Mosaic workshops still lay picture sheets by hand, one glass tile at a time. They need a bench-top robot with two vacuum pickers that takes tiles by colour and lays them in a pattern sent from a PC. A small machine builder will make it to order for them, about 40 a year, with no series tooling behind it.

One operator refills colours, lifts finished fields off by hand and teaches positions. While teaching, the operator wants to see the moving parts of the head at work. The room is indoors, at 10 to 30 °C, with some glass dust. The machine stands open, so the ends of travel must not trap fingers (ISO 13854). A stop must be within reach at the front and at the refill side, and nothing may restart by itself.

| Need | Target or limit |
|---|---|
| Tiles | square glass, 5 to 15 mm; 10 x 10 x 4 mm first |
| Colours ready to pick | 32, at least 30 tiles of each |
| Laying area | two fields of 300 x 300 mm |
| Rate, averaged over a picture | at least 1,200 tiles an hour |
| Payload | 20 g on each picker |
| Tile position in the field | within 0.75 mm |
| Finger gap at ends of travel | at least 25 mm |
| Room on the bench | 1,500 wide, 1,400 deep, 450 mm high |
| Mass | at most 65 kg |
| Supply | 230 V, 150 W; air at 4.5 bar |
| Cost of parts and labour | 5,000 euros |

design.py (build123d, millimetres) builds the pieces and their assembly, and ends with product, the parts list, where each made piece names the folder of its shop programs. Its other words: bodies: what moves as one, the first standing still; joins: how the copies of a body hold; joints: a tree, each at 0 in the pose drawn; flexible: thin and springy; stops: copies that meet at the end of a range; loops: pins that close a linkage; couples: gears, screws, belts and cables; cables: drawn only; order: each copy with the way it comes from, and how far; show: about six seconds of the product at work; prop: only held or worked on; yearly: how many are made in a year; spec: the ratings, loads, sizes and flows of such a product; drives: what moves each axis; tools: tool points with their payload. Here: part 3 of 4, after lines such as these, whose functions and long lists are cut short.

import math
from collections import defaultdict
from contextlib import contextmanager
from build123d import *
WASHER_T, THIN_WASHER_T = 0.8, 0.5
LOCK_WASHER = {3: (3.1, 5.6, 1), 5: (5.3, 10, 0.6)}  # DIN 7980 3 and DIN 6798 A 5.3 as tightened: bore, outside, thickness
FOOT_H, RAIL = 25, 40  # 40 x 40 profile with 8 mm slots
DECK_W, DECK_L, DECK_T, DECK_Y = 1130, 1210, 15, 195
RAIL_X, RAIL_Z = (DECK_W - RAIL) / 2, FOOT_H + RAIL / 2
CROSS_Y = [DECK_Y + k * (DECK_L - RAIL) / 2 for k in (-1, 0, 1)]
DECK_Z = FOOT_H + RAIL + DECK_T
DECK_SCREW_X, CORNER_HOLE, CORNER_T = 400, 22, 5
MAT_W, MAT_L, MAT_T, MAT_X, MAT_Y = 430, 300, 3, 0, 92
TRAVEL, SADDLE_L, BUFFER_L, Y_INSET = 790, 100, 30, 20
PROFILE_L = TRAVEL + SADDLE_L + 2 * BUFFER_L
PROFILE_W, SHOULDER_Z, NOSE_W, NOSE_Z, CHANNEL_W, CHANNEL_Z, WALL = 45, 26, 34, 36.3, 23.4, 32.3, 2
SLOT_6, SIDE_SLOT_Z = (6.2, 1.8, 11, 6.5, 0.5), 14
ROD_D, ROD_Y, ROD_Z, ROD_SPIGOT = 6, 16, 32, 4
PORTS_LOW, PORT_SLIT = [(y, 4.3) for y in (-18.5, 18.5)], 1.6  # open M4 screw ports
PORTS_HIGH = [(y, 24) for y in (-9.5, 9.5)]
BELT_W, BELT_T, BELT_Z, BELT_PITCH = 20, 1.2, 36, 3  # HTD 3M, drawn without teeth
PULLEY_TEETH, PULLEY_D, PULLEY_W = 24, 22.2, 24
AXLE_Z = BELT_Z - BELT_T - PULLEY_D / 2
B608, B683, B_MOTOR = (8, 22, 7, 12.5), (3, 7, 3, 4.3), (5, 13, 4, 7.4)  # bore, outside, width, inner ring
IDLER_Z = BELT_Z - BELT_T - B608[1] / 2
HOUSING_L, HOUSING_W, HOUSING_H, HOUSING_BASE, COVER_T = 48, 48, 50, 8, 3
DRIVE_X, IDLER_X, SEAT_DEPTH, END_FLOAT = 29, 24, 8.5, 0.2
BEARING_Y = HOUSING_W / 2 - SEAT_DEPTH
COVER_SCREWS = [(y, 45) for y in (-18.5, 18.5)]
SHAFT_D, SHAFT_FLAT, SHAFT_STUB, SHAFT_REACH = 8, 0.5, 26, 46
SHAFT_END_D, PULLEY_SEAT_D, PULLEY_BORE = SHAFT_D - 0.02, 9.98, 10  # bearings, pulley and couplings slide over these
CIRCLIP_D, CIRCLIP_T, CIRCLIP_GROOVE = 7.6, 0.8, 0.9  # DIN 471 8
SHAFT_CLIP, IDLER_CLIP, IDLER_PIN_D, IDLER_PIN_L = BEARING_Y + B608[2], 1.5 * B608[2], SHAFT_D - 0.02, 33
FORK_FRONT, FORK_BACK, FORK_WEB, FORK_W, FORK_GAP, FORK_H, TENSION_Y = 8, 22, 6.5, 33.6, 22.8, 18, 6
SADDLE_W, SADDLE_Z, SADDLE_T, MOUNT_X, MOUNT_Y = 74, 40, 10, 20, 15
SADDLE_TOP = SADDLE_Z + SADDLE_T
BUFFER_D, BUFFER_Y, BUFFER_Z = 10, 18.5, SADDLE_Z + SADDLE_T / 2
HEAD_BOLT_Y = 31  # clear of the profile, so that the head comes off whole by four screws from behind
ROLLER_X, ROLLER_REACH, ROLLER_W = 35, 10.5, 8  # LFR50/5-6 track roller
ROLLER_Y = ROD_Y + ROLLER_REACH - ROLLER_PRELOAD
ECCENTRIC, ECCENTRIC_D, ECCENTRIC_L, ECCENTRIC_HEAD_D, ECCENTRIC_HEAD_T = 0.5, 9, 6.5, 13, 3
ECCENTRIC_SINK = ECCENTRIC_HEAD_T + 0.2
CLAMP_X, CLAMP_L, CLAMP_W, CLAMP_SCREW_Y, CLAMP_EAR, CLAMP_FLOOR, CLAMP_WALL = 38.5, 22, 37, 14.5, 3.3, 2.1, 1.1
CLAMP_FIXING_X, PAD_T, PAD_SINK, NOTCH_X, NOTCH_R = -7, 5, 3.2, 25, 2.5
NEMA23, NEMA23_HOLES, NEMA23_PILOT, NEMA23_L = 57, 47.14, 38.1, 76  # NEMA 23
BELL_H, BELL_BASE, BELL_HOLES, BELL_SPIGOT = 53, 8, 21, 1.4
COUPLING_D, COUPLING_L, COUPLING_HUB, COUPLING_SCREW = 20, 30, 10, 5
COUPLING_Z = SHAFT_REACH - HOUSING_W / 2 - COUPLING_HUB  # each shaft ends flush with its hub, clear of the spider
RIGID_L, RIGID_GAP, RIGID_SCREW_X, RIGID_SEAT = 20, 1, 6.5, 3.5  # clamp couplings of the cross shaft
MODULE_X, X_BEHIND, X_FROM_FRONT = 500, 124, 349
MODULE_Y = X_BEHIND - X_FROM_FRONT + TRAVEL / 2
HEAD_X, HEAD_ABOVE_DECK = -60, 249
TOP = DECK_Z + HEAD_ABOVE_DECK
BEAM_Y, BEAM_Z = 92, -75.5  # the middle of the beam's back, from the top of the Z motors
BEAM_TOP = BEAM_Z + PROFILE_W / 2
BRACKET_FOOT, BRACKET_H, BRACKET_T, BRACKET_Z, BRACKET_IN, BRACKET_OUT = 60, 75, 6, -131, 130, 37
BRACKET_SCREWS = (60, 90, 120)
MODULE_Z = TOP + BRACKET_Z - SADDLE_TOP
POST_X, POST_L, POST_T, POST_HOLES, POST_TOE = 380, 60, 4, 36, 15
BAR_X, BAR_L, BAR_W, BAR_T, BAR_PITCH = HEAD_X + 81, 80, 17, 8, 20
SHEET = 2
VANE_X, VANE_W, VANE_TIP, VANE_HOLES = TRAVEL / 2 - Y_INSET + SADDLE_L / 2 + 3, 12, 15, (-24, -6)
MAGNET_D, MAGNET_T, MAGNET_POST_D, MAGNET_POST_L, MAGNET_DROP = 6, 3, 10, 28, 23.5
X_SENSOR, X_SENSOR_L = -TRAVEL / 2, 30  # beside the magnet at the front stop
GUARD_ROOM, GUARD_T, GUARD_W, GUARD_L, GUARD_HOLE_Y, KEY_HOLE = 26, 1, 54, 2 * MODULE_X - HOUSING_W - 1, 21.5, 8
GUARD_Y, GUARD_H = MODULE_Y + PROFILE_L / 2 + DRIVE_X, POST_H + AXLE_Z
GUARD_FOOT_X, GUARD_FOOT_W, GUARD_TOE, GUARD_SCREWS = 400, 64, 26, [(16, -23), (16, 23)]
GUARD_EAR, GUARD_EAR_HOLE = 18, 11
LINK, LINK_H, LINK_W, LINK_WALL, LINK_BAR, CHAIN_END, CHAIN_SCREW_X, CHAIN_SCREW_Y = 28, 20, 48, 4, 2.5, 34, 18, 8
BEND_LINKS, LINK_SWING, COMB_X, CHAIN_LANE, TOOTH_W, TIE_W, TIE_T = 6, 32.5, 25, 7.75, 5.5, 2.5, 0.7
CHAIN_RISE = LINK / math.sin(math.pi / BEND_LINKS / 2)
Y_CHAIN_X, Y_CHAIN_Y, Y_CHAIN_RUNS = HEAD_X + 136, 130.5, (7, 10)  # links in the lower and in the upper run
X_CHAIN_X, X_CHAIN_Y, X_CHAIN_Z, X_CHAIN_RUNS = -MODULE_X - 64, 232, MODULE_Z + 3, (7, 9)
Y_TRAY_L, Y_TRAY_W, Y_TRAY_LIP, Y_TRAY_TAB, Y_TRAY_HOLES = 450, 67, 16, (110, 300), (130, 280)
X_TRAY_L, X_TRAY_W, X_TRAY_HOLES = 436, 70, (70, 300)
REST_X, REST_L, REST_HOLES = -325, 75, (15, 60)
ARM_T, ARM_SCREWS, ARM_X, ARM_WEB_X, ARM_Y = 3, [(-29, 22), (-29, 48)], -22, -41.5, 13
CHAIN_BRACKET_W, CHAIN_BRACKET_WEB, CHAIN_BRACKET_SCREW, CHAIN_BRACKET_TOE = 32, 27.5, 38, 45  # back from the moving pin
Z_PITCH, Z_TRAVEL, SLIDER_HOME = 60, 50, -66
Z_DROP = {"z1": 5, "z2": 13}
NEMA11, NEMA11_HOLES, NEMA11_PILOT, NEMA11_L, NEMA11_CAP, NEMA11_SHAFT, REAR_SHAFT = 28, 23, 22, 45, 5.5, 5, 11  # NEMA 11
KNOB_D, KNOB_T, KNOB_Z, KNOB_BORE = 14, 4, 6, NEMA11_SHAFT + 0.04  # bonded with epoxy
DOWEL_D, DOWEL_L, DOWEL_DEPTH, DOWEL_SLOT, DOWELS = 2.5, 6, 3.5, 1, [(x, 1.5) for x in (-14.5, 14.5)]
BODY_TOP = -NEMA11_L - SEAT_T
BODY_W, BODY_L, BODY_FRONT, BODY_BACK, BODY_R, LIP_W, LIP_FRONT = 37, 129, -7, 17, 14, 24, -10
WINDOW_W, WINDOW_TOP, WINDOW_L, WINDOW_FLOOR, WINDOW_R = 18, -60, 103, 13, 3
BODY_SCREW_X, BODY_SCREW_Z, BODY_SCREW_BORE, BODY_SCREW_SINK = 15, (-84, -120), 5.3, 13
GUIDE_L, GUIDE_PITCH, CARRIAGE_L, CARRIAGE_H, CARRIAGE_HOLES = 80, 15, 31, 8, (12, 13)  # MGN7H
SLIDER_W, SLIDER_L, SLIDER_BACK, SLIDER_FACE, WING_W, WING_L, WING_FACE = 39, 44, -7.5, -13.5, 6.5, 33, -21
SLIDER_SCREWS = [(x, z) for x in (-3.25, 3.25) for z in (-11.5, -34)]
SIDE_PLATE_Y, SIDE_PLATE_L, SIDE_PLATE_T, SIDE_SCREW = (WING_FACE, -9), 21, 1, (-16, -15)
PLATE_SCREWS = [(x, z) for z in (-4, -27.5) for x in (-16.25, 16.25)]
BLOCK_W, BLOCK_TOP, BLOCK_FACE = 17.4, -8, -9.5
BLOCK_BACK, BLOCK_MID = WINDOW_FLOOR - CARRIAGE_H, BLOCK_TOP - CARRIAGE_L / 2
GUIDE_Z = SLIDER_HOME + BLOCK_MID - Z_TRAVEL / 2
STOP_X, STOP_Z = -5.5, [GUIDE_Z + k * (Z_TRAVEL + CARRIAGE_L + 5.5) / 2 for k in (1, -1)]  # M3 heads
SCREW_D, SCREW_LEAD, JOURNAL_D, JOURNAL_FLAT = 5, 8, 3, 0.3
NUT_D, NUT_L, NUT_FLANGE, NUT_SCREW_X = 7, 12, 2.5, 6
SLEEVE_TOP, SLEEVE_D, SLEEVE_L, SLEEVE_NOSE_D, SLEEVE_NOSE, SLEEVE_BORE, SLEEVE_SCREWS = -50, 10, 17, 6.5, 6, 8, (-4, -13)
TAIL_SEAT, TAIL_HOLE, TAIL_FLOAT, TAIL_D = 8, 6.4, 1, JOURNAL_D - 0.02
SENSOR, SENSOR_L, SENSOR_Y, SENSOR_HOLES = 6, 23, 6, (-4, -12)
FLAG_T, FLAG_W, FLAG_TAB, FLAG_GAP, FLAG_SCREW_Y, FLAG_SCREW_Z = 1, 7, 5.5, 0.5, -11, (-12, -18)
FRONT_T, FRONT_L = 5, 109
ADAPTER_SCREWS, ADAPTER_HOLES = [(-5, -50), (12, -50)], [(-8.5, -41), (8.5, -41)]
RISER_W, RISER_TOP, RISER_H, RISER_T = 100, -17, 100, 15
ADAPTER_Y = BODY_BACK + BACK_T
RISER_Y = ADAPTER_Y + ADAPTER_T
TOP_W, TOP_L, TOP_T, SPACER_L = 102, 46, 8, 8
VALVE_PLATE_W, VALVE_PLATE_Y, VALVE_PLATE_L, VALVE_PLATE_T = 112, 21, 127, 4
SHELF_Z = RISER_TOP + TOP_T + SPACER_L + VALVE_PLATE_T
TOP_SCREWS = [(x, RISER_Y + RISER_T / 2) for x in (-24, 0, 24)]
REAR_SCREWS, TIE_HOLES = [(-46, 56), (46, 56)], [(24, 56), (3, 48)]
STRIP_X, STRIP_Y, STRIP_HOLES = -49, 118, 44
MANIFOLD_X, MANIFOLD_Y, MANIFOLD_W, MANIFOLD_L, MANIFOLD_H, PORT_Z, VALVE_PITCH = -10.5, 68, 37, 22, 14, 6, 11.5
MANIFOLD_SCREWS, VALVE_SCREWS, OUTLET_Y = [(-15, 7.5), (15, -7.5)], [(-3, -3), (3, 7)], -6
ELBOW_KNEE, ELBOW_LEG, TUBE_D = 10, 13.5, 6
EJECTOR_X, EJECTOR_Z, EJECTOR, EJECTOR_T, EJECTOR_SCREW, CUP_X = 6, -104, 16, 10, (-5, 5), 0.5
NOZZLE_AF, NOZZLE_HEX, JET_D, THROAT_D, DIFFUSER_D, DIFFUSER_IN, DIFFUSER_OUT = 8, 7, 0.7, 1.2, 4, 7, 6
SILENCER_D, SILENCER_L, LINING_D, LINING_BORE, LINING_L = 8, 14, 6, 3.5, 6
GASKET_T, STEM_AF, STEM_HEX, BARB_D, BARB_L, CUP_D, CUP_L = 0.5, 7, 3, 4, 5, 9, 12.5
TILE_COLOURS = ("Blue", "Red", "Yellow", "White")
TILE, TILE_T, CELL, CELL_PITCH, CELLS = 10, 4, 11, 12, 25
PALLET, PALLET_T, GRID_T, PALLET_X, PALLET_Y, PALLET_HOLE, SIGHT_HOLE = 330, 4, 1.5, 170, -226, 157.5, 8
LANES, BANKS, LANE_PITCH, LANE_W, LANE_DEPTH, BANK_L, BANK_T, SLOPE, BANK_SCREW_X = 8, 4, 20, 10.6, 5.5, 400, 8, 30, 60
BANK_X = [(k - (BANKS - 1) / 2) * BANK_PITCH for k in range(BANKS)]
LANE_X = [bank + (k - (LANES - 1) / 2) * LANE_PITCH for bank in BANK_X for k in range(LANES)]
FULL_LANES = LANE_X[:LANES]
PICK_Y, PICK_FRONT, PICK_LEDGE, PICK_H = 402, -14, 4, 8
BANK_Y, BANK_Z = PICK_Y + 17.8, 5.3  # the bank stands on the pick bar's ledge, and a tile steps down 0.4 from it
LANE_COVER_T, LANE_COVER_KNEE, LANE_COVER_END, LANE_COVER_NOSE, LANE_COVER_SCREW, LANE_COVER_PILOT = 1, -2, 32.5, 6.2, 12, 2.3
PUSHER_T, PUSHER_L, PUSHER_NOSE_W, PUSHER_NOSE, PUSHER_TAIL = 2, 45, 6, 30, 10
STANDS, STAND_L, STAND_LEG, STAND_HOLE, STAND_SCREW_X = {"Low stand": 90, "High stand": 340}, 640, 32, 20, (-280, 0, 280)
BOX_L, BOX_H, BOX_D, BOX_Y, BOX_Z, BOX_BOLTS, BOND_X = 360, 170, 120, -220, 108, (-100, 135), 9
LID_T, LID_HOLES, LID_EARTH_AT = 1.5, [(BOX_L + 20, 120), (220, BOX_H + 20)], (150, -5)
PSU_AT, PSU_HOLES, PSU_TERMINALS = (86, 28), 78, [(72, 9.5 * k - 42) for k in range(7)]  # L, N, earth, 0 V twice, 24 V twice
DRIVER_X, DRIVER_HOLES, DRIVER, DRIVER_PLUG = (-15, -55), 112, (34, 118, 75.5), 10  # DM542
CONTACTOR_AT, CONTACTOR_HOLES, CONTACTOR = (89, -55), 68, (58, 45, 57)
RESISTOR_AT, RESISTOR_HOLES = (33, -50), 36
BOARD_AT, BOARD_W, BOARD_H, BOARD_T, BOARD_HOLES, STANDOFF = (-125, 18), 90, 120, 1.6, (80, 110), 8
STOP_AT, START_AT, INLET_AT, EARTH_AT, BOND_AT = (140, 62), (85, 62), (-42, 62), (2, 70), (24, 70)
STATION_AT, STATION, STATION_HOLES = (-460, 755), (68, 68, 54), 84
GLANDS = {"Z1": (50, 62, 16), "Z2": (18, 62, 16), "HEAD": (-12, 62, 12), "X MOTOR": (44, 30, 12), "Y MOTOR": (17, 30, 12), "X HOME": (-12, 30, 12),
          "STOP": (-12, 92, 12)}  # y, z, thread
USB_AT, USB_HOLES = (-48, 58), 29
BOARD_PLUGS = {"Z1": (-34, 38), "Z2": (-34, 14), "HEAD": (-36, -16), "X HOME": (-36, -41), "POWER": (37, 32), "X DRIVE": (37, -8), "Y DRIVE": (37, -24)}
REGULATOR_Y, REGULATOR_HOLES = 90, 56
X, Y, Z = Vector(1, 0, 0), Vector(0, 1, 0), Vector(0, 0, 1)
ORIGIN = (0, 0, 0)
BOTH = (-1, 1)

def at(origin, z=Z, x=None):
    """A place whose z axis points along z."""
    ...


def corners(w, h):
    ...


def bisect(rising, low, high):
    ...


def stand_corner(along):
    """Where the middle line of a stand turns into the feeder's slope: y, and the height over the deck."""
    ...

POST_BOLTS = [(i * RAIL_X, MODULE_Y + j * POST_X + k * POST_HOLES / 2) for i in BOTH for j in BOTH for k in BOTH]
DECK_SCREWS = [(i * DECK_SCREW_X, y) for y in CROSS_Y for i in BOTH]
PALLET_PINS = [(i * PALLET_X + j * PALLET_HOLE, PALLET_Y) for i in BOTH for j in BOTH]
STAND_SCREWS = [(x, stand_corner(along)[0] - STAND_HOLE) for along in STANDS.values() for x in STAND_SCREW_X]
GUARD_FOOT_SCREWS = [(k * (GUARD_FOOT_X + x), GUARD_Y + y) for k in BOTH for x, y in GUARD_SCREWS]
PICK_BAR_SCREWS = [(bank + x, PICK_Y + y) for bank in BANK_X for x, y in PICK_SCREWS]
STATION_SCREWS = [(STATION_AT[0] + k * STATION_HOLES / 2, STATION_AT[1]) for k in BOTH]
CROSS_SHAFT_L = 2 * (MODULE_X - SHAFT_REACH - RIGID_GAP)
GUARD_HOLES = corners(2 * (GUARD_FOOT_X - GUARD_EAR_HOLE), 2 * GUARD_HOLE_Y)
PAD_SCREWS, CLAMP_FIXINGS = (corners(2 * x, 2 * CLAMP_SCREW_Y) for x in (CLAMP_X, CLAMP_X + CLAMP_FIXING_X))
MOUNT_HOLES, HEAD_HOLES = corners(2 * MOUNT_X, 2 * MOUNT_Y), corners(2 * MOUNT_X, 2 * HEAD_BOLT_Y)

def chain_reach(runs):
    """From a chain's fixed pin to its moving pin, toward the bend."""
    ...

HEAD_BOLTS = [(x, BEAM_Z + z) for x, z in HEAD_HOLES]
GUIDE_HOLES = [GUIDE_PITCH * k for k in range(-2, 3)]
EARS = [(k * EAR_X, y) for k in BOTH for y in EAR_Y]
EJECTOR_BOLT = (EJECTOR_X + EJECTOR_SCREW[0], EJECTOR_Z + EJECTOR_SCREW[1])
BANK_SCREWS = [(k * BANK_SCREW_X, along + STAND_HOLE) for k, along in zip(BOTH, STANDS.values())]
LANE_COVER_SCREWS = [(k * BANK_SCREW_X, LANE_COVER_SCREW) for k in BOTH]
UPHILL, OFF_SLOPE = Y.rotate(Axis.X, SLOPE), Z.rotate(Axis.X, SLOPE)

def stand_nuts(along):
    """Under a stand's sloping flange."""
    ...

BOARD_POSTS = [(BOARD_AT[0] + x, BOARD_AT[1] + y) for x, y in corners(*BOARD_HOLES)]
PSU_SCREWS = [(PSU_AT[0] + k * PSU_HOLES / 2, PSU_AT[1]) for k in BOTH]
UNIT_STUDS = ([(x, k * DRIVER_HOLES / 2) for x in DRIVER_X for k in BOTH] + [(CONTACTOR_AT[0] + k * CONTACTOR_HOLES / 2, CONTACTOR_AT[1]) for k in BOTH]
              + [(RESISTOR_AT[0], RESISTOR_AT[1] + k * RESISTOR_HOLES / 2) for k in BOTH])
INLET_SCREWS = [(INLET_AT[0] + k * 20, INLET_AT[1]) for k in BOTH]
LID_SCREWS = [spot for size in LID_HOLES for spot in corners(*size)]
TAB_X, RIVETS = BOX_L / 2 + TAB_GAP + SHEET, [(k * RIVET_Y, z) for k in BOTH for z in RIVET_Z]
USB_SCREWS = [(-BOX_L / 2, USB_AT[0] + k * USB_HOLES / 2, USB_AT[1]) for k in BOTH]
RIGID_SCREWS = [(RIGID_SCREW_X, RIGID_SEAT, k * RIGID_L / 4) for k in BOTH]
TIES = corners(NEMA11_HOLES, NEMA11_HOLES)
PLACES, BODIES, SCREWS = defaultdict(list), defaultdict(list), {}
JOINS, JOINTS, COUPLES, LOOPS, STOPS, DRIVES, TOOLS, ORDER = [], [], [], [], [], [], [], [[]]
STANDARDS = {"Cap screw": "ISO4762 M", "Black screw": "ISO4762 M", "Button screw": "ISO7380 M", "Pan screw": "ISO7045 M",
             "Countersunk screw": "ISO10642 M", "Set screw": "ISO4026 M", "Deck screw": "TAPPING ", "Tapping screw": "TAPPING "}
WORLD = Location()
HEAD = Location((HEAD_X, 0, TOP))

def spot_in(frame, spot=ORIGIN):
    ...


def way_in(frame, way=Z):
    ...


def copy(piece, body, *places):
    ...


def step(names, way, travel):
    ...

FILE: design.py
def put(piece, body, frame, places, way=Z, travel=60):
    """Places copies within a frame; they come from `way` of that frame."""
    names = copy(piece, body, *[frame * (place if isinstance(place, Location) else Location(place)) for place in places])
    step(names, way_in(frame, way), travel)
    return names


def screws(kind, d, length, body, frame, spots, out, room=2):
    piece = f"{kind} {'M' if STANDARDS[kind].endswith('M') else ''}{d}x{length}"
    SCREWS[piece] = {"bought": f"{STANDARDS[kind]}{d}x{length}", "finish": "blackened steel" if kind in ("Black screw", "Set screw") else "stainless steel"}
    return put(piece, body, frame, [at(spot, out) for spot in spots], out, length + room)


def sheet_screws(d, length, body, frame, spots, out):
    """A screw through thin sheet stretches too little to stay tight, so each has a lock washer under its head."""
    for spot in spots:
        put(f"Lock washer M{d}", body, frame, [at(spot, out)], out, length)
        screws("Button screw", d, length, body, frame, [Vector(spot) + out * LOCK_WASHER[d][2]], out)


def nuts(body, frame, spots, out, piece="Lock nut", travel=12):
    return put(piece, body, frame, [at(spot, out) for spot in spots], out, travel)


def join(these, those, how):
    JOINS.extend([this, those[k % len(those)], how] for k, this in enumerate(these))


@contextmanager
def built_aside(name, way, travel):
    ORDER.append([])
    yield
    steps = ORDER.pop()
    ORDER[-1].append({"group": name, "steps": steps})
    step(["@" + name], way, travel)


def hinge(body, on, place, **more):
    JOINTS.append({"name": body, "type": "hinge", "on": on, "moves": body, "at": spot_in(place), "axis": way_in(place), **more})


def slide(name, on, body, place, axis, span):
    JOINTS.append({"name": name, "type": "slide", "on": on, "moves": body, "at": spot_in(place), "axis": list(axis), "range": list(span)})


def bearing(size, inner_body, outer_body, place, way, travel):
    inner, outer = copy(f"Bearing {size} inner ring", inner_body, place), copy(f"Bearing {size} outer ring", outer_body, place)
    step(inner + outer, way, travel)
    return inner, outer


def fit_frame():
    joints = [(i, y, j) for y, j in zip(CROSS_Y, (1, 1, -1)) for i in BOTH]
    inner = RAIL_X - RAIL / 2
    feet = [(i * RAIL_X, y, FOOT_H) for i in BOTH for y in CROSS_Y[::2]]

    def side_rail(side):
        put("Side rail", "frame", WORLD, [at((side * RAIL_X, DECK_Y, RAIL_Z), Z, Y)])
        seats = [at((x, y, FOOT_H + RAIL), Z, Y) for x, y in POST_BOLTS if x * side > 0] + [at(spot, -Z, Y) for spot in feet if spot[0] * side > 0]
        seats += [at((i * inner, y + j * (RAIL / 2 + CORNER_HOLE), RAIL_Z), X * -i) for i, y, j in joints if i == side]
        if side < 0:
            outside = [BOX_Y - x for x in (*BOX_BOLTS, BOND_X)] + [REGULATOR_Y + k * REGULATOR_HOLES / 2 for k in BOTH]
            seats += [at((-DECK_W / 2, y, RAIL_Z), -X) for y in outside]
        put("Slot nut M6", "frame", WORLD, seats, Y, DECK_L + 20)
        put("Foot", "frame", WORLD, [spot for spot in feet if spot[0] * side > 0], -Z, 15)

    side_rail(-1)
    for k, row in enumerate(CROSS_Y):
        with built_aside(f"cross rail {k + 1}", Z, 60):
            put("Cross rail", "frame", WORLD, [(0, row, RAIL_Z)])
            seats = [at((x, y, FOOT_H + RAIL)) for x, y in DECK_SCREWS if y == row]
            seats += [at((i * (inner - CORNER_HOLE), y + j * RAIL / 2, RAIL_Z), Y * j) for i, y, j in joints if y == row]
            put("Slot nut M6", "frame", WORLD, seats, X, DECK_W)
    with built_aside("right rail", X, 60):
        side_rail(1)
    put("Corner bracket", "frame", WORLD, [at((i * inner, y + j * RAIL / 2, RAIL_Z), Z * (-i * j), X * -i) for i, y, j in joints])
    for k in BOTH:
        screws("Cap screw", 6, 16, "frame", WORLD, [(i * (inner - CORNER_T), y + j * (RAIL / 2 + CORNER_HOLE), RAIL_Z) for i, y, j in joints if i == k], X * -k, 30)
        screws("Cap screw", 6, 16, "frame", WORLD, [(i * (inner - CORNER_HOLE), y + j * (RAIL / 2 + CORNER_T), RAIL_Z) for i, y, j in joints if j == k], Y * k, 30)
    deck = put("Deck", "frame", WORLD, [(0, DECK_Y, DECK_Z - DECK_T)])
    screws("Button screw", 6, 25, "frame", WORLD, [(x, y, DECK_Z) for x, y in DECK_SCREWS], Z)
    join(put("Pallet pin", "frame", WORLD, [(x, y, DECK_Z) for x, y in PALLET_PINS]), deck, "glue")


def fit_saddle(name, body, frame, rods):
    saddle = put("Saddle", body, frame, [(0, 0, SADDLE_Z)])
    clamps = put("Belt clamp", body, frame, [at((k * CLAMP_X, 0, SADDLE_Z), Z, X * k) for k in BOTH], -Z, 15)
    screws("Countersunk screw", 3, 8, body, frame, [(x, y, SADDLE_TOP - PAD_T) for x, y in CLAMP_FIXINGS], Z)
    put("Eccentric nut", body, frame, [(k * ROLLER_X - ECCENTRIC, ROLLER_Y, SADDLE_TOP - ECCENTRIC_SINK) for k in BOTH], Z, 15)
    rollers = corners(2 * ROLLER_X, 2 * ROLLER_Y)
    put("Roller spacer", body, frame, [(x, y, SADDLE_Z) for x, y in rollers], -Z, 15)
    rings = []
    for k, (x, y) in enumerate(rollers):
        place, roller = frame * Location((x, y, ROD_Z)), f"{name} roller {k + 1}"
        tyre = copy("Roller tyre", roller, place)
        rings += tyre + copy("Roller hub", body, place * Location((0, 0, -ROLLER_W / 2)))
        hinge(roller, body, place)
        COUPLES.append({"follows": roller, "drive": name[0], "between": [tyre[0], rods[y > 0]], "friction": True})
    step(rings, way_in(frame, -Z), 15)
    screws("Button screw", 5, 20, body, frame, [(x, y, ROD_Z - ROLLER_W / 2) for x, y in rollers], -Z)
    if name == "x left":
        post = put("Magnet post", body, frame, [(0, -HEAD_BOLT_Y, SADDLE_Z)], -Z, 15)
        screws("Countersunk screw", 4, 16, body, frame, [(0, -HEAD_BOLT_Y, SADDLE_TOP)], Z)
        join(put("Home magnet", body, frame, [at((-MAGNET_T / 2, -HEAD_BOLT_Y, SADDLE_Z - MAGNET_DROP), X)], X, 10), post, "glue")
    return saddle[0], clamps[0]


def drive_axis(frame):
    """The middle of a module's pulley; Z points to the motor's side."""
    return frame * at((PROFILE_L / 2 + DRIVE_X, 0, AXLE_Z), -Y)


def fit_module(name, frame, fixed, moving, saddle_x, slot_nuts, shaft_piece):
    axis, ends = name[0], [frame * Rotation(0, 0, turn) * Location((PROFILE_L / 2, 0, 0)) for turn in (0, 180)]
    turning, idling = f"{axis} shaft", f"{name} idler"
    rods = copy("Guide rod", fixed, *[frame * at((0, k * ROD_Y, ROD_Z), X) for k in BOTH])
    step(copy("Module profile", fixed, frame) + rods, Z, 60)
    put("Slot nut M5", fixed, frame, slot_nuts, X, PROFILE_L + 20)
    if name == "x left":
        put("X home sensor", fixed, X_SENSOR_SEAT, [ORIGIN], -X, 120)
        screws("Set screw", 3, 6, fixed, X_SENSOR_SEAT, [(X_SENSOR_L / 3, 0, 6 - SLOT_6[3])], Z)
    carriage = frame * Location((saddle_x, 0, 0))
    with built_aside(f"{name} saddle", way_in(frame, X), PROFILE_L):
        saddle, clamp = fit_saddle(name, moving, carriage, rods)
    for end, piece, k in zip(ends, ("Drive housing", "Idler housing"), (1, -1)):
        put(piece, fixed, end, [ORIGIN], X)
        screws("Cap screw", 4, 16, fixed, end, [(HOUSING_BASE, y, z) for y, z in PORTS_HIGH], X)
        inset = Y_INSET if axis == "y" else 0
        if inset:
            put("Stop spacer", fixed, end, [at((0, j * BUFFER_Y, BUFFER_Z), -X) for j in BOTH], -X, 10)
        buffer = put("Buffer", fixed, end, [at((-inset, j * BUFFER_Y, BUFFER_Z), -X) for j in BOTH], -X, 10)
        STOPS.append({"joint": axis, "at": (k * (TRAVEL / 2 - inset) - saddle_x) * sum(way_in(frame, X)), "between": [saddle, buffer[0]]})

    drive = drive_axis(frame)
    pulley = put("Pulley", turning, drive, [ORIGIN], X)
    shaft = put(shaft_piece, turning, drive, [ORIGIN], Z, 100)
    screws("Set screw", 4, 5, turning, drive, [(PULLEY_BORE / 2 - SHAFT_FLAT + 5, 0, 0)], X)
    for k in BOTH:
        inner, _ = bearing(608, turning, fixed, drive * at((0, 0, k * BEARING_Y), Z * k), way_in(drive, Z * k), 40)
        join(inner, shaft, "press")
        put("Circlip", turning, drive, [at((0, 0, k * (SHAFT_CLIP + CIRCLIP_GROOVE - CIRCLIP_T)), Z * k)], Z * k, 40)

    idler = ends[1] * at((IDLER_X, 0, IDLER_Z), Y, Z)
    with built_aside(f"{name} idler fork", way_in(ends[1], X), 60):
        put("Tension fork", fixed, ends[1], [(IDLER_X, 0, IDLER_Z)])
        rings = [bearing(608, fixed, idling, idler * Location((0, 0, k * B608[2])), way_in(frame), 40) for k in (-1.5, -0.5, 0.5)]
        put("Idler pin", fixed, idler, [ORIGIN], Z, 40)
        put("E-clip", fixed, idler, [at((0, 0, k * IDLER_CLIP), Z * k) for k in BOTH], -X, 25)
    hinge(idling, fixed, idler)

    # The belt's ends are laid into the open clamps from above, teeth down, before the pads go in
    belt = copy("Belt", fixed, frame)
    ORDER[-1].append({"put": belt, "in_place": "threaded"})
    put("Belt pad", moving, carriage, [(k * CLAMP_X, 0, SADDLE_TOP) for k in BOTH], Z, 20)
    screws("Cap screw", 3, 10, moving, carriage, [(x, y, SADDLE_TOP - PAD_SINK) for x, y in PAD_SCREWS], Z)
    for end, piece in zip(ends, ("End cover", "Tension plate")):
        put(piece, fixed, end, [(HOUSING_L, 0, 0)], X, 20)
        screws("Cap screw", 4, 60, fixed, end, [(HOUSING_L + COVER_T, y, z) for y, z in PORTS_LOW], X)
        screws("Cap screw", 4, 12, fixed, end, [(HOUSING_L + COVER_T, y, z) for y, z in COVER_SCREWS], X)
    screws("Cap screw", 4, 10, fixed, ends[1], [(HOUSING_L + COVER_T, k * TENSION_Y, IDLER_Z) for k in BOTH], X)
    per_mm = -360 / (PULLEY_TEETH * BELT_PITCH) * sum(way_in(frame, X))
    if name != "x left":
        hinge(turning, fixed, drive)
        COUPLES.append({"follows": turning, "drive": axis, "ratio": per_mm, "between": [pulley[0], clamp], "belt": belt[0]})
    COUPLES.append({"follows": idling, "drive": turning, "between": [rings[1][1][0], pulley[0]], "belt": belt[0]})


def fit_axis_motor(axis, frame, fixed):
    bell, turning = drive_axis(frame) * Location((0, 0, HOUSING_W / 2)), f"{axis} shaft"
    put("Motor bracket", fixed, bell, [ORIGIN], Z, 30)
    screws("Cap screw", 4, 16, fixed, bell, [(x, y, BELL_BASE) for x, y in corners(BELL_HOLES, BELL_HOLES)], Z)
    coupling, face = bell * Location((0, 0, COUPLING_Z)), bell * Location((0, 0, BELL_H))
    put("Jaw coupling", turning, coupling, [ORIGIN], Z, 20)
    motor = copy("Axis motor", fixed, face) + copy("Axis motor rotor", turning, face)
    step(motor, way_in(bell), 30)
    screws("Cap screw", 4, 12, fixed, face, [(x, y, 5) for x, y in corners(NEMA23_HOLES, NEMA23_HOLES)], Z)
    screws("Set screw", 4, 6, turning, coupling, [(SHAFT_D / 2 - SHAFT_FLAT + 6, 0, z) for z in (COUPLING_SCREW, COUPLING_L - COUPLING_SCREW)], X)
    # 1.05 N m running and 2 N m holding on a pitch radius of 11.46 mm, less friction
    DRIVES.append({"joint": axis, "by": motor, "rated": 90, "peak": 160, "speed": 600, "brake": False})


X_MODULES = {side: at((side * MODULE_X, MODULE_Y, MODULE_Z), Z, Y) for side in BOTH}
Y_MODULE = at((0, BEAM_Y, TOP + BEAM_Z), -Y, -X)
X_TRAY = at((-MODULE_X - PROFILE_W / 2, X_CHAIN_Y - COMB_X, X_CHAIN_Z), Z, Y)
Y_TRAY = Location((Y_CHAIN_X - COMB_X, BEAM_Y, TOP + BEAM_TOP))
X_SENSOR_SEAT = X_MODULES[-1] * at((X_SENSOR, -PROFILE_W / 2, SIDE_SLOT_Z), -Y)

def fit_x_axis():
    slide("x", "frame", "beam", Location((0, X_BEHIND, MODULE_Z + ROD_Z)), Y, (-X_FROM_FRONT, TRAVEL - X_FROM_FRONT))
    shaft = Location((0, GUARD_Y, DECK_Z + GUARD_H))
    for k in BOTH:
        foot = at((k * GUARD_FOOT_X, GUARD_Y, DECK_Z), Z, X * -k)
        with built_aside(f"guard foot {1 + (k > 0)}", Z, 60):
            ears = put("Guard foot", "frame", foot, [ORIGIN])
            join(nuts("frame", foot, [(GUARD_EAR_HOLE, j * GUARD_HOLE_Y, GUARD_H - GUARD_T - SHEET) for j in BOTH], -Z, "Clinch nut"), ears, "press")
    screws("Deck screw", 3.5, 16, "frame", WORLD, [(x, y, DECK_Z + SHEET) for x, y in GUARD_FOOT_SCREWS], Z)
    put("Shaft guard", "frame", shaft, [at(ORIGIN, -Z)])
    seats = {k: shaft * at((k * (CROSS_SHAFT_L + RIGID_GAP) / 2, 0, 0), X * -k, Y * -k) for k in BOTH}
    for side, name, piece in ((-1, "x left", "Drive shaft"), (1, "x right", "Through shaft")):
        under = [j * POST_X + k * POST_HOLES / 2 for j in BOTH for k in BOTH]
        beside = [X_CHAIN_Y - COMB_X - MODULE_Y + x for x in X_TRAY_HOLES]
        slot_nuts = [at((x, 0, 0), -Z) for x in under] + [at((x, PROFILE_W / 2, SIDE_SLOT_Z), Y) for x in beside if side < 0]
        with built_aside(f"{name} module", X * side, 150):
            fit_module(name, X_MODULES[side], "frame", "beam", X_BEHIND - MODULE_Y, slot_nuts, piece)
            put("Post", "frame", WORLD, [at((side * MODULE_X, MODULE_Y + j * POST_X, DECK_Z), Z, X * side) for j in BOTH], -Z)
            screws("Cap screw", 5, 10, "frame", X_MODULES[side], [(x, 0, -POST_T) for x in under], -Z)
            coupling = put("Clamp coupling", "x shaft", seats[side], [ORIGIN], Z, 20)
        screws("Cap screw", 6, 30, "frame", WORLD, [(x, y, DECK_Z + POST_T) for x, y in POST_BOLTS if x * side > 0], Z)
        if side < 0:
            put("Cross shaft", "x shaft", shaft, [at(ORIGIN, X)], X, 30)
        join(coupling * 2, ["Cross shaft-1", f"{piece}-1"], "clamp")
    # The couplings are tightened from above, with both saddles held against a gauge at the front, which squares the beam
    for seat in seats.values():
        screws("Cap screw", 2.5, 8, "x shaft", seat, RIGID_SCREWS, Y)
    put("Shaft guard", "frame", shaft, [ORIGIN])
    screws("Pan screw", 3, 6, "frame", shaft, [(x, y, GUARD_T) for x, y in GUARD_HOLES], Z)
    fit_axis_motor("x", X_MODULES[1], "frame")
    put("X chain tray", "frame", X_TRAY, [ORIGIN], Y)
    sheet_screws(5, 8, "frame", X_TRAY, [(x, SHEET, MODULE_Z + SIDE_SLOT_Z - X_CHAIN_Z) for x in X_TRAY_HOLES], Y)


def fit_beam():
    slide("y", "beam", "head", HEAD * Location((0, BEAM_Y - ROD_Z, BEAM_Z)), X, (Y_INSET - TRAVEL / 2 - HEAD_X, TRAVEL / 2 - Y_INSET - HEAD_X))
    for side, piece in ((-1, "Left beam bracket"), (1, "Right beam bracket")):
        foot = Location((side * MODULE_X, BEAM_Y, TOP + BRACKET_Z))
        put(piece, "beam", foot, [ORIGIN])
        screws("Cap screw", 5, 16, "beam", foot, [(x, X_BEHIND - BEAM_Y + y, BRACKET_T) for y, x in MOUNT_HOLES], Z)
        if side < 0:
            put("Chain arm", "beam", foot, [(0, 0, BRACKET_T)])
            screws("Button screw", 4, 8, "beam", foot, [(x, y, BRACKET_T + ARM_T) for x, y in ARM_SCREWS], Z)
    bracket = [side * (MODULE_X - x) for side in BOTH for x in BRACKET_SCREWS]
    shelves = [Y_CHAIN_X - COMB_X + x for x in Y_TRAY_HOLES] + [REST_X + x for x in REST_HOLES]
    bar, vane = [BAR_X + k * BAR_PITCH for k in (-1, 0, 1)], [VANE_X + x for x in VANE_HOLES]
    seats = [at((-x, 0, 0), -Z) for x in bracket + shelves] + [at((-x, -PROFILE_W / 2, SIDE_SLOT_Z), -Y) for x in bar + vane]
    with built_aside("y module", -Y, 100):
        fit_module("y", Y_MODULE, "beam", "head", -HEAD_X, seats, "Drive shaft")
    screws("Cap screw", 5, 12, "beam", WORLD, [(x, BEAM_Y + BRACKET_T, TOP + BEAM_Z) for x in bracket], Y)
    fit_axis_motor("y", Y_MODULE, "beam")
    put("Y chain tray", "beam", Y_TRAY, [ORIGIN], Y)
    put("Cable rest", "beam", WORLD, [(REST_X, BEAM_Y, TOP + BEAM_TOP)], Y)
    sheet_screws(5, 8, "beam", WORLD, [(x, BEAM_Y + SHEET, TOP + BEAM_Z) for x in shelves], Y)
    slot = Location((0, BEAM_Y - SIDE_SLOT_Z, TOP + BEAM_TOP))
    put("Beam bar", "beam", slot, [(BAR_X, 0, 0)])
    screws("Black screw", 5, 14, "beam", slot, [(x, 0, BAR_T) for x in bar], Z)
    put("Home vane", "beam", slot, [(VANE_X, 0, 0)])
    sheet_screws(5, 8, "beam", slot, [(x, 0, SHEET) for x in vane], Z)


def fit_z_motor(axis, frame):
    turning = f"{axis} screw"
    stator, rotor = copy("Z motor stator", "head", frame), copy("Z motor rotor", turning, frame)
    unit = stator + rotor + [copy(f"Z motor {part}", "head", frame)[0] for part in ("front cap", "rear cap", "board", "socket")]
    unit += copy("Z motor tie", "head", *[frame * Location((x, y, -2)) for x, y in TIES])
    seats = [frame * Location((0, 0, z)) for z in (-NEMA11_CAP, NEMA11_CAP - NEMA11_L - B_MOTOR[2])]
    step(unit + copy("Z motor inner ring", turning, *seats) + copy("Z motor outer ring", "head", *seats), Z, 30)
    put("Motor plate", "head", frame, [(0, 0, BODY_TOP)], -Z, 20)
    screws("Countersunk screw", 2.5, 6, "head", frame, [(x, y, BODY_TOP) for x, y in TIES], -Z)
    put("Z coupling", turning, frame, [(0, 0, SLEEVE_TOP)], -Z, 20)
    screw = put("Lead screw", turning, frame, [(0, 0, SLEEVE_TOP - SLEEVE_L - SLEEVE_NOSE)], -Z, 20)
    screws("Set screw", 3, 3, turning, frame, [(NEMA11_SHAFT / 2 - SHAFT_FLAT + 3, 0, SLEEVE_TOP + SLEEVE_SCREWS[0])], X)
    screws("Set screw", 3, 4, turning, frame, [(JOURNAL_D / 2 - JOURNAL_FLAT + 4, 0, SLEEVE_TOP + SLEEVE_SCREWS[1])], X)
    if axis == "z1":
        join(put("Knob", turning, frame, [(0, 0, KNOB_Z)], Z, 10), rotor, "glue")
    hinge(turning, "head", frame * Location((0, 0, -NEMA11_L / 2)))
    # 0.05 N m running and 0.095 N m holding on a lead of 8 mm, at 40 % efficiency
    DRIVES.append({"joint": axis, "by": stator + rotor, "rated": 15, "peak": 29, "speed": 120, "brake": False})
    return screw[0]


def fit_elbow(body, place):
    base, elbow = copy("Elbow base", body, place), copy("Elbow", body, place)
    join(elbow, base, "press")  # sold as one fitting, whose body swivels stiffly on its base
    step(base + elbow, way_in(place), 15)


def slider_frame(axis):
    return HEAD * Location((Z_PITCH * (-0.5 if axis == "z1" else 0.5), 0, SLIDER_HOME - Z_DROP[axis]))


def ejector_frame(axis):
    return slider_frame(axis) * Location((EJECTOR_X, WING_FACE - FRONT_T - EJECTOR_T / 2, EJECTOR_Z))


WHITE_PLUG = HEAD * Location((-104, -10, -48), (0, 0, 200))
RED_PLUG = HEAD * Location((67, 14, -41), (0, -55, 0))
MANIFOLD = HEAD * Location((MANIFOLD_X, MANIFOLD_Y, SHELF_Z))
REGULATOR = at((-DECK_W / 2, REGULATOR_Y, RAIL_Z), -X, -Y)
ELBOWS = {
    "z1": ejector_frame("z1") * at((EJECTOR / 2 + GASKET_T + NOZZLE_HEX, 0, 0), X, -Y.rotate(Axis.X, -20)),
    "z2": ejector_frame("z2") * at((EJECTOR / 2 + GASKET_T + NOZZLE_HEX, 0, 0), X, -Y.rotate(Axis.X, -30)),
    "z1 valve": MANIFOLD * at((-VALVE_PITCH / 2, -MANIFOLD_L / 2, PORT_Z), -Y, Z.rotate(Axis.Y, -5)),
    "z2 valve": MANIFOLD * at((VALVE_PITCH / 2, -MANIFOLD_L / 2, PORT_Z), -Y, Z.rotate(Axis.Y, 20)),
    "manifold": MANIFOLD * at((-MANIFOLD_W / 2, 0, PORT_Z), -X, Z.rotate(Axis.X, 65)),
    "regulator": REGULATOR * at((-20, 30, 24), -X, Y),
    "supply": REGULATOR * at((20, 30, 24), X, Z),
}


def fit_picker(axis, body):
    ejector, half = ejector_frame(axis), EJECTOR / 2
    housing = put("Ejector body", body, ejector, [ORIGIN])
    join(put("Diffuser", body, ejector, [at((-half, 0, 0), -X)], -X, 15), housing, "glue")
    with built_aside(f"{axis} silencer", -X, 15):
        silencer = put("Silencer", body, ejector, [at((-half, 0, 0), -X)])
        join(put("Silencer felt", body, ejector, [at((-half - SILENCER_L, 0, 0), X)], -X, 10), silencer, "glue")
    put("Nozzle gasket", body, ejector, [at((half, 0, 0), X)], X, 10)
    put("Nozzle", body, ejector, [at((half + GASKET_T, 0, 0), X)], X, 15)
    fit_elbow(body, ELBOWS[axis])
    put("Stem gasket", body, ejector, [(CUP_X, 0, -half - GASKET_T)], -Z, 10)
    stem = put("Cup stem", body, ejector, [(CUP_X, 0, -half - GASKET_T)], -Z, 10)
    cup = put("Suction cup", body, ejector, [(CUP_X, 0, -half - GASKET_T - STEM_HEX)], -Z, 10)
    join(cup, stem, "snap")
    TOOLS.append({"on": cup[0], "at": spot_in(ejector, (CUP_X, 0, -half - GASKET_T - STEM_HEX - CUP_L)), "payload_kg": 0.02})


def fit_z_slide(axis):
    body, slider = f"{axis} slider", slider_frame(axis)
    frame = slider * Location((0, 0, Z_DROP[axis] - SLIDER_HOME))
    span = (Z_DROP[axis] - Z_TRAVEL, Z_DROP[axis])
    slide(axis, "head", body, slider * Location((0, WINDOW_FLOOR - 3, BLOCK_MID)), Z, span)
    with built_aside(f"{axis} unit", -Y, 80):
        housing = put("Z body", "head", frame, [(0, 0, BODY_TOP)])
        _, outer = bearing(683, f"{axis} screw", "head", frame * at((0, 0, BODY_TOP - BODY_L + TAIL_SEAT), -Z), -Z, 15)
        join(outer, housing, "glue")
        join(put("Dowel", "head", frame, [(x, y, BODY_TOP - DOWEL_DEPTH) for x, y in DOWELS], Z, 10), housing, "press")
        carriage = copy("Z carriage", body, slider * Location((0, WINDOW_FLOOR, BLOCK_MID)))
        step(copy("Z rail", "head", frame * Location((0, WINDOW_FLOOR, GUIDE_Z))) + carriage, -Y, 40)
        for holes in (GUIDE_HOLES[:2], GUIDE_HOLES[2:]):
            screws("Cap screw", 2, 6, "head", frame, [(0, WINDOW_FLOOR - 2.5, GUIDE_Z + z) for z in holes], -Y)
        ORDER[-1][-1]["aside"] = {carriage[0]: [0, 0, span[0]]}
        stops = screws("Black screw", 3, 4, "head", frame, [(STOP_X, WINDOW_FLOOR, z) for z in STOP_Z], -Y)
        STOPS.extend({"joint": axis, "at": end, "between": [carriage[0], stop]} for end, stop in zip(span[::-1], stops))
        with built_aside(f"{axis} nut", -Y, 40):
            put("Nut block", body, slider, [(0, 0, BLOCK_MID)])
            nut = put("Lead nut", body, slider, [(0, 0, BLOCK_TOP - CARRIAGE_L)], -Z, 20)
            screws("Cap screw", 2, 6, body, slider, [(k * NUT_SCREW_X, 0, BLOCK_TOP - CARRIAGE_L - NUT_FLANGE) for k in BOTH], -Z)
        screws("Cap screw", 2, 12, body, slider, [(x, BLOCK_FACE + 4.5, BLOCK_MID + z) for x, z in corners(*CARRIAGE_HOLES)], -Y)
        with built_aside(f"{axis} motor", Z, 140):
            screw = fit_z_motor(axis, frame)
        screws("Cap screw", 2, 8, "head", frame, [(x, y, -NEMA11_L) for x, y in EARS], Z)
        put("Home sensor", "head", frame, [(-(BODY_W + SENSOR) / 2, SENSOR_Y, BODY_TOP)], -X, 20)
        screws("Pan screw", 2, 10, "head", frame, [(-BODY_W / 2 - SENSOR, SENSOR_Y, BODY_TOP + z) for z in SENSOR_HOLES], -X)
        if axis == "z2":
            put("Y home sensor", "head", frame, [(BODY_W / 2, SENSOR_Y, BODY_TOP)], X, 20)
            screws("Pan screw", 2, 8, "head", frame, [(BODY_W / 2 + 4, SENSOR_Y, BODY_TOP + z) for z in SENSOR_HOLES], X)
    COUPLES.append({"follows": f"{axis} screw", "drive": axis, "ratio": -360 / SCREW_LEAD, "between": [screw, nut[0]], "unit": True})
    screws("Cap screw", 2.5, 20, "head", frame, [(k * BODY_SCREW_X, BODY_FRONT + BODY_SCREW_SINK, z) for k in BOTH for z in BODY_SCREW_Z], -Y)
    with built_aside(f"{axis} slider and flag", -Y, 40):
        put("Slider", body, slider, [ORIGIN])
        put("Home flag", body, slider, [(-SLIDER_W / 2, 0, 0)], -X, 10)
        screws("Pan screw", 2, 4, body, slider, [(-SLIDER_W / 2 - FLAG_T, FLAG_SCREW_Y, z) for z in FLAG_SCREW_Z], -X)
        if axis == "z2":
            put("Side plate", body, slider, [(SLIDER_W / 2, 0, 0)], X, 10)
            screws("Pan screw", 2, 4, body, slider, [(SLIDER_W / 2 + SIDE_PLATE_T, *SIDE_SCREW)], X)
    screws("Cap screw", 2, 5, body, slider, [(x, SLIDER_FACE + 2.1, z) for x, z in SLIDER_SCREWS], -Y)
    face = WING_FACE - FRONT_T
    with built_aside(f"{axis} picker", -Y, 40):
        fit_picker(axis, body)
        put("Front plate", body, slider, [(0, face, 0)], Y, 20)
        screws("Black screw", 3, 25, body, slider, [(EJECTOR_BOLT[0], WING_FACE, EJECTOR_BOLT[1])], Y)
        nuts(body, slider, [(EJECTOR_BOLT[0], face - EJECTOR_T, EJECTOR_BOLT[1])], -Y, "Nut M3")
    spots = [(x, face, z) for x, z in PLATE_SCREWS]
    screws("Black screw", 3, 10, body, slider, [spots[k] for k in ((1, 2) if axis == "z1" else (0, 1, 3))], -Y)
    if axis == "z1":
        screws("Pan screw", 3, 10, body, slider, spots[:1], -Y)


def fit_head():
    with built_aside("riser and adapter", -Y, 60):
        put("Riser", "head", HEAD, [(0, RISER_Y, 0)])
        put("Adapter plate", "head", HEAD, [(0, ADAPTER_Y, 0)], -Y)
        screws("Button screw", 3, 12, "head", HEAD, [(x, ADAPTER_Y, z) for x, z in ADAPTER_SCREWS], -Y)
    put("Washer", "head", HEAD, [at((x, BEAM_Y - SADDLE_Z, z), Y) for x, z in HEAD_BOLTS], Y)
    screws("Cap screw", 4, 30, "head", HEAD, [(x, BEAM_Y - SADDLE_Z + WASHER_T, z) for x, z in HEAD_BOLTS], Y)
    put("Back plate", "head", HEAD, [(0, BODY_BACK, 0)], -Y)
    for axis in ("z2", "z1"):
        fit_z_slide(axis)
    put("Top plate", "head", HEAD, [(0, 0, RISER_TOP)])
    put("Spacer", "head", HEAD, [(x, y, RISER_TOP + TOP_T) for x, y in TOP_SCREWS])
    put("Clear spacer", "head", HEAD, [(x, y, RISER_TOP + TOP_T) for x, y in REAR_SCREWS])
    shelf = HEAD * Location((0, 0, SHELF_Z))
    with built_aside("valves", Z, 60):
        put("Valve plate", "head", shelf, [ORIGIN])
        put("Manifold", "head", MANIFOLD, [ORIGIN])
        screws("Pan screw", 3, 25, "head", MANIFOLD, [(x, y, MANIFOLD_H) for x, y in MANIFOLD_SCREWS], Z)
        nuts("head", MANIFOLD, [(x, y, -VALVE_PLATE_T) for x, y in MANIFOLD_SCREWS], -Z)
        put("Port plug", "head", MANIFOLD, [at((MANIFOLD_W / 2, 0, PORT_Z), X)], X, 10)
        for port in ("z1 valve", "z2 valve"):
            fit_elbow("head", ELBOWS[port])
        put("Solenoid valve", "head", MANIFOLD, [(k * VALVE_PITCH / 2, 0, MANIFOLD_H) for k in BOTH], Y, 40)
        screws("Pan screw", 2, 16, "head", MANIFOLD, [(k * VALVE_PITCH / 2 + x, y, MANIFOLD_H + 13) for k in BOTH for x, y in VALVE_SCREWS], Z)
        put("Terminal strip", "head", shelf, [(STRIP_X, STRIP_Y, 0)])
        screws("Pan screw", 3, 12, "head", shelf, [(STRIP_X, STRIP_Y + k * STRIP_HOLES / 2, 3) for k in BOTH], Z)
        nuts("head", shelf, [(STRIP_X, STRIP_Y + k * STRIP_HOLES / 2, -VALVE_PLATE_T) for k in BOTH], -Z)
        bracket = Y_CHAIN_X - HEAD_X + chain_reach(Y_CHAIN_RUNS)
        put("Chain bracket", "head", shelf, [(bracket, Y_CHAIN_Y, 0)])
        spots = [(bracket - CHAIN_BRACKET_SCREW, Y_CHAIN_Y + k * CHAIN_SCREW_Y) for k in BOTH]
        screws("Pan screw", 3, 12, "head", shelf, [(x, y, ARM_T) for x, y in spots], Z)
        nuts("head", shelf, [(x, y, -VALVE_PLATE_T) for x, y in spots], -Z)
    put("Washer M3", "head", shelf, [(x, y, 0) for x, y in TOP_SCREWS], Z, 10)
    screws("Cap screw", 3, 35, "head", shelf, [(x, y, THIN_WASHER_T) for x, y in TOP_SCREWS], Z)
    screws("Pan screw", 3, 20, "head", shelf, [(x, y, 0) for x, y in REAR_SCREWS], Z)
    fit_elbow("head", ELBOWS["manifold"])
    put("White plug", "head", WHITE_PLUG, [ORIGIN], Z, 20)
    put("Red plug", "head", RED_PLUG, [ORIGIN], X, 20)


def fit_chain(axis, frame, runs, fixed, moving, lanes):
    """From the fixed pin along X, round the bend, and back. Gives each member's body, and the place of a cable in its middle lane."""
    place, on, members, names = frame, fixed, [], copy("Chain fixed end", fixed, frame)
    turn, low = 180 / BEND_LINKS, LINK_BAR - LINK_H / 2 + 3.5
    bends = [0] * runs[0] + [turn / 2] + [turn] * (BEND_LINKS - 1) + [turn / 2] + [0] * (runs[1] - 1)
    for k, bend in enumerate(bends):
        place, body = place * Rotation(0, -bend, 0), f"{axis} chain {k + 1}"
        names += copy("Chain link", body, place)
        hinge(body, on, place * at(ORIGIN, -Y), range=[-bend, LINK_SWING - bend], limp=True)
        members.append((body, place * Location((LINK / 2, 0, low))))
        place, on = place * Location((LINK, 0, 0)), body
    end = frame * Location((chain_reach(runs), 0, CHAIN_RISE))
    LOOPS.append({"between": [on, moving], "at": spot_in(end), "axis": way_in(frame, Y)})
    ends = names[:1] + copy("Chain moving end", moving, end)
    step(ends, Z, 25)
    for body, seat, t in ((fixed, frame, SHEET), (moving, end, ARM_T)):
        screws("Countersunk screw", 3, 12 if t > SHEET else 10, body, seat, [(-CHAIN_SCREW_X, k * CHAIN_SCREW_Y, LINK_BAR - LINK_H / 2) for k in BOTH], Z)
        nuts(body, seat, [(-CHAIN_SCREW_X, k * CHAIN_SCREW_Y, -LINK_H / 2 - t) for k in BOTH], -Z)
    ORDER[-1].extend({"put": [link], "in_place": "opened"} for link in names[1:])
    for body, seat, comb in zip((fixed, moving), (frame, end), ends):
        ties = copy("Cable tie", body, *[seat * Location((1.5 - CHAIN_END + lane % 2 * (TIE_W + 0.5), lane * CHAIN_LANE, 0)) for lane in lanes])
        ORDER[-1].append({"put": ties, "in_place": "tied"})
        join(ties, [comb], "tie")
    return [(fixed, frame * Location((-CHAIN_END, 0, low))), *members, (moving, place * Location((CHAIN_END, 0, -low)))]


BOX = at((-DECK_W / 2, BOX_Y, BOX_Z), -X, -Y)


def fit_earth_stud(sheet, t, place, lugs):
    """A clinched stud, which can't be undone from outside; a toothed washer on the bare sheet, the lugs, and a lock nut. Z points into the box."""
    join(put("Earth stud", "frame", place, [(0, 0, -t)], -Z, 15), sheet, "press")
    put("Toothed washer", "frame", place, [ORIGIN], Z, 12)
    for k in range(lugs):
        put("Earth lug", "frame", place, [(0, 0, THIN_WASHER_T + k * WASHER_T)], Z, 12)
    nuts("frame", place, [(0, 0, THIN_WASHER_T + lugs * WASHER_T)], Z, "Earth nut")


def fit_controls():
    with built_aside("control box", -X, 60):
        box = put("Control box", "frame", BOX, [ORIGIN])
        for k in BOTH:
            put("Rivet", "frame", BOX, [at((k * TAB_X, y, z), X * k) for y, z in RIVETS], X * k, 15)
        join(put("Standoff", "frame", BOX, [(x, y, 0) for x, y in BOARD_POSTS], -Z, 15), box, "press")
        join(put("Clinch stud", "frame", BOX, [(x, y, 0) for x, y in UNIT_STUDS], -Z, 15), box, "press")
        join(nuts("frame", BOX, [(x, y, BOX_D - SHEET) for x, y in LID_SCREWS], -Z, "Clinch nut"), box, "press")
        for size in (12, 16):
            holes = [(y, z) for y, z, d in GLANDS.values() if d == size]
            put(f"Gland M{size}", "frame", BOX, [at((-BOX_L / 2, y, z), -X) for y, z in holes], -X, 30)
            nuts("frame", BOX, [(SHEET - BOX_L / 2, y, z) for y, z in holes], X, f"Gland nut M{size}")
        put("Mains inlet", "frame", BOX, [at((BOX_L / 2, *INLET_AT), X, Z)], X, 50)
        screws("Pan screw", 3, 12, "frame", BOX, [(BOX_L / 2 + 4, y, z) for y, z in INLET_SCREWS], X)
        behind = copy("Lock nut", "frame", *[BOX * at((BOX_L / 2 - SHEET, y, z), -X) for y, z in INLET_SCREWS])
        ORDER[-1].append({"put": behind, "path": [way_in(BOX, X * -35), way_in(BOX, Z * 100)]})
        for spot, lugs in ((EARTH_AT, 1), (BOND_AT, 4)):
            fit_earth_stud(box, SHEET, BOX * at((BOX_L / 2 - SHEET, *spot), -X), lugs)
        put("Controller board", "frame", BOX, [(*BOARD_AT, STANDOFF)], Z, BOX_D)
        screws("Pan screw", 3, 6, "frame", BOX, [(x, y, STANDOFF + BOARD_T) for x, y in BOARD_POSTS], Z)
        put("USB socket", "frame", BOX, [at((SHEET - BOX_L / 2, *USB_AT), X)], Z, 80)
        screws("Pan screw", 3, 6, "frame", BOX, USB_SCREWS, -X)
        supply = BOX * Location((*PSU_AT, SHEET))
        step(copy("Power supply", "frame", supply) + copy("Terminal cover", "frame", supply), way_in(BOX), BOX_D)
        sheet_screws(3, 6, "frame", BOX, [(x, y, 0) for x, y in PSU_SCREWS], -Z)  # 3 into the supply at most
        put("Stepper driver", "frame", BOX, [(x, 0, SHEET) for x in DRIVER_X], Z, BOX_D)
        put("Contactor", "frame", BOX, [(*CONTACTOR_AT, SHEET)], Z, BOX_D)
        put("Brake resistor", "frame", BOX, [(*RESISTOR_AT, SHEET)], Z, BOX_D)
        nuts("frame", BOX, [(x, y, SHEET + 4) for x, y in UNIT_STUDS], Z, travel=BOX_D)
        for piece, (x, z) in (("Stop button", STOP_AT), ("Start button", START_AT)):
            put(piece, "frame", BOX, [at((x, BOX_H / 2, z), Y)], Y, 50)
            put("Stop button nut", "frame", BOX, [at((x, BOX_H / 2 - SHEET, z), -Y)], -Y, 40)
    screws("Cap screw", 6, 12, "frame", BOX, [(x, RAIL_Z - BOX_Z, SHEET) for x in BOX_BOLTS], Z, BOX_D)
    put("Frame lug", "frame", BOX, [(BOND_X, RAIL_Z - BOX_Z, SHEET)], Z, BOX_D)
    screws("Cap screw", 6, 12, "frame", BOX, [(BOND_X, RAIL_Z - BOX_Z, SHEET + WASHER_T)], Z, BOX_D)
    with built_aside("lid", -X, 40):
        fit_earth_stud(put("Box lid", "frame", BOX, [(0, 0, BOX_D)]), LID_T, BOX * at((*LID_EARTH_AT, BOX_D), -Z), 1)
    screws("Pan screw", 3, 6, "frame", BOX, [(x, y, BOX_D + LID_T) for x, y in LID_SCREWS], Z)
    put("Stop station", "frame", WORLD, [(*STATION_AT, DECK_Z)], Z, 20)
    screws("Deck screw", 3.5, 16, "frame", WORLD, [(x, y, DECK_Z + SHEET) for x, y in STATION_SCREWS], Z)
    put("Filter regulator", "frame", REGULATOR, [ORIGIN])
    screws("Cap screw", 6, 12, "frame", REGULATOR, [(k * REGULATOR_HOLES / 2, 0, SHEET) for k in BOTH], Z)
    for port in ("regulator", "supply"):
        fit_elbow("frame", ELBOWS[port])


FEEDER = Location((0, BANK_Y, DECK_Z + BANK_Z), (SLOPE, 0, 0))


def pusher_place(nose):
    """A pusher with its nose on a nest's floor, so far behind the pick line, and its heel on the lane's."""
    def tilted(angle):
        return Location((0, PICK_Y + nose, DECK_Z + PALLET_T), (angle, 0, 0))

    heel = Location((0, PUSHER_L - 1.5 * PUSHER_T, 2 * PUSHER_T))
    return tilted(bisect(lambda angle: (FEEDER.inverse() * tilted(angle) * heel).position.Z - (BANK_T - LANE_DEPTH + 2 * PUSHER_T), 0, SLOPE))


def fit_pushers():
    """Each lies loose under the cover, against the last tile of its lane or, where that is empty, with its tail against the cover."""
    cover_edge, top_corner = FEEDER * Location((0, LANE_COVER_END, BANK_T)), Location((0, 0, PUSHER_T))
    at_tile = pusher_place(bisect(lambda nose: (pusher_place(nose) * top_corner).position.Y - PICK_Y - TILE / 2, 0, TILE))
    at_cover = pusher_place(bisect(lambda nose: PUSHER_L - PUSHER_T / 2 - (pusher_place(nose).inverse() * cover_edge).position.Y, 0, TILE))
    put("Lane pusher", "frame", WORLD, [Location((x, 0, 0)) * (at_tile if x in FULL_LANES else at_cover) for x in LANE_X], Z, 20)


def fit_table():
    for piece, along in STANDS.items():
        foot = Location((0, stand_corner(along)[0], DECK_Z))
        with built_aside(piece.lower(), Z, 60):
            stand = put(piece, "frame", foot, [ORIGIN])
            join(nuts("frame", foot, stand_nuts(along), -OFF_SLOPE, "Clinch nut"), stand, "press")
    screws("Deck screw", 3.5, 16, "frame", WORLD, [(x, y, DECK_Z + SHEET) for x, y in STAND_SCREWS], Z)
    put("Pick bar", "frame", WORLD, [(x, PICK_Y, DECK_Z) for x in BANK_X])
    screws("Deck screw", 3.5, 22, "frame", WORLD, [(x, y, DECK_Z + PICK_H) for x, y in PICK_BAR_SCREWS], Z)
    put("Feeder bank", "frame", FEEDER, [(x, 0, 0) for x in BANK_X])
    screws("Button screw", 3, 12, "frame", FEEDER, [(bank + x, y, BANK_T) for bank in BANK_X for x, y in BANK_SCREWS], Z)
    fit_pushers()
    put("Lane cover", "frame", FEEDER, [(x, 0, BANK_T) for x in BANK_X], Z, 20)
    screws("Tapping screw", 2.9, 9.5, "frame", FEEDER, [(bank + x, y, BANK_T + LANE_COVER_T) for bank in BANK_X for x, y in LANE_COVER_SCREWS], Z)
    join(put("Mat", "frame", WORLD, [(MAT_X, MAT_Y, DECK_Z)], Z, 20), ["Deck-1"], "rests")
    for side, name in zip(BOTH, ("left pallet", "right pallet")):
        pallet = Location((side * PALLET_X, PALLET_Y, DECK_Z))
        with built_aside(name, Z, 20):
            join(put("Pallet base", "frame", pallet, [ORIGIN]), ["Deck-1"], "rests")
            put("Pallet grid", "frame", pallet, [(0, 0, PALLET_T)], Z, 10)
            sheet_screws(3, 6, "frame", pallet, [(x, y, PALLET_T + GRID_T) for x, y in corners(2 * PALLET_HOLE, 2 * PALLET_HOLE)], Z)
    for k, colour in enumerate(TILE_COLOURS):
        waiting = [(x, PICK_Y, DECK_Z + PALLET_T) for x in FULL_LANES[k::len(TILE_COLOURS)]]
        laid = [(PALLET_X - (k + 1 - row) * CELL_PITCH, PALLET_Y + row * CELL_PITCH, DECK_Z + PALLET_T) for row in (0, 1)]
        join(put(f"{colour} tile", "frame", WORLD, waiting, Z, 10), ["Pick bar-1"], "rests")
        join(put(f"{colour} tile", "frame", WORLD, laid, Z, 10), ["Pallet base-2"], "rests")


fit_frame()
fit_x_axis()
fit_beam()
fit_head()
X_CHAIN = fit_chain("x", at((X_CHAIN_X, X_CHAIN_Y, X_CHAIN_Z + LINK_H / 2), Z, Y), X_CHAIN_RUNS, "frame", "beam", range(-2, 3))
Y_CHAIN = fit_chain("y", Location((Y_CHAIN_X, Y_CHAIN_Y, TOP + BEAM_TOP + LINK_H / 2)), Y_CHAIN_RUNS, "beam", "head", range(-2, 2))
fit_controls()
fit_table()


# ---------------------------------------------------------------- cables and tubes
CABLES = []
ORANGE, JACKET, SLEEVE = "#f0501c plastic", "#55586b plastic", "#5a5a60 plastic"
BLACK, RED, WHITE, YELLOW, GREEN, TEAL = "black rubber", "#9c2430 plastic", "white plastic", "#c9c65a plastic", "#3c6b35 plastic", "#3f9a9e plastic"


def via(body, frame, *spots):
    return [[body, spot_in(frame, spot), None] for spot in spots]


def aimed(body, frame, spot, way):
    return [[body, spot_in(frame, spot), way_in(frame, way)]]


def on_head(*spots):
    return via("head", HEAD, *spots)


def in_box(*spots):
    return via("frame", BOX, *spots)


def cable(d, finish, *runs):
    points = [list(point) for run in runs for point in run]
    for k, point in enumerate(points):
        legs = [Vector(b[1]) - Vector(a[1]) for a, b in zip(points[max(k - 1, 0):k + 1], points[max(k, 1):k + 2])]
        point[2] = point[2] or way_in(WORLD, sum((leg.normalized() for leg in legs), Vector()).normalized())
    CABLES.append({"d": d, "finish": finish, "through": points})

def elbow_mouth(body, port, way):
    """A tube that leaves (1) or enters (-1) an elbow."""
    return [aimed(body, ELBOWS[port], (x, 0, ELBOW_KNEE), X * way)[0] for x in (4, ELBOW_LEG)[::way]]


def through_chain(members, lane):
    return [aimed(body, place, (0, lane * CHAIN_LANE, 0), X)[0] for body, place in members]


def board_plug(name, way=Z, along=0):
    x, y = BOARD_PLUGS[name]
    return aimed("frame", BOX, (BOARD_AT[0] + x, BOARD_AT[1] + y + along, STANDOFF + BOARD_T + 1), way)


def through_gland(name):
    return [aimed("frame", BOX, (x - BOX_L / 2, *GLANDS[name][:2]), -X)[0] for x in (11, -26)]
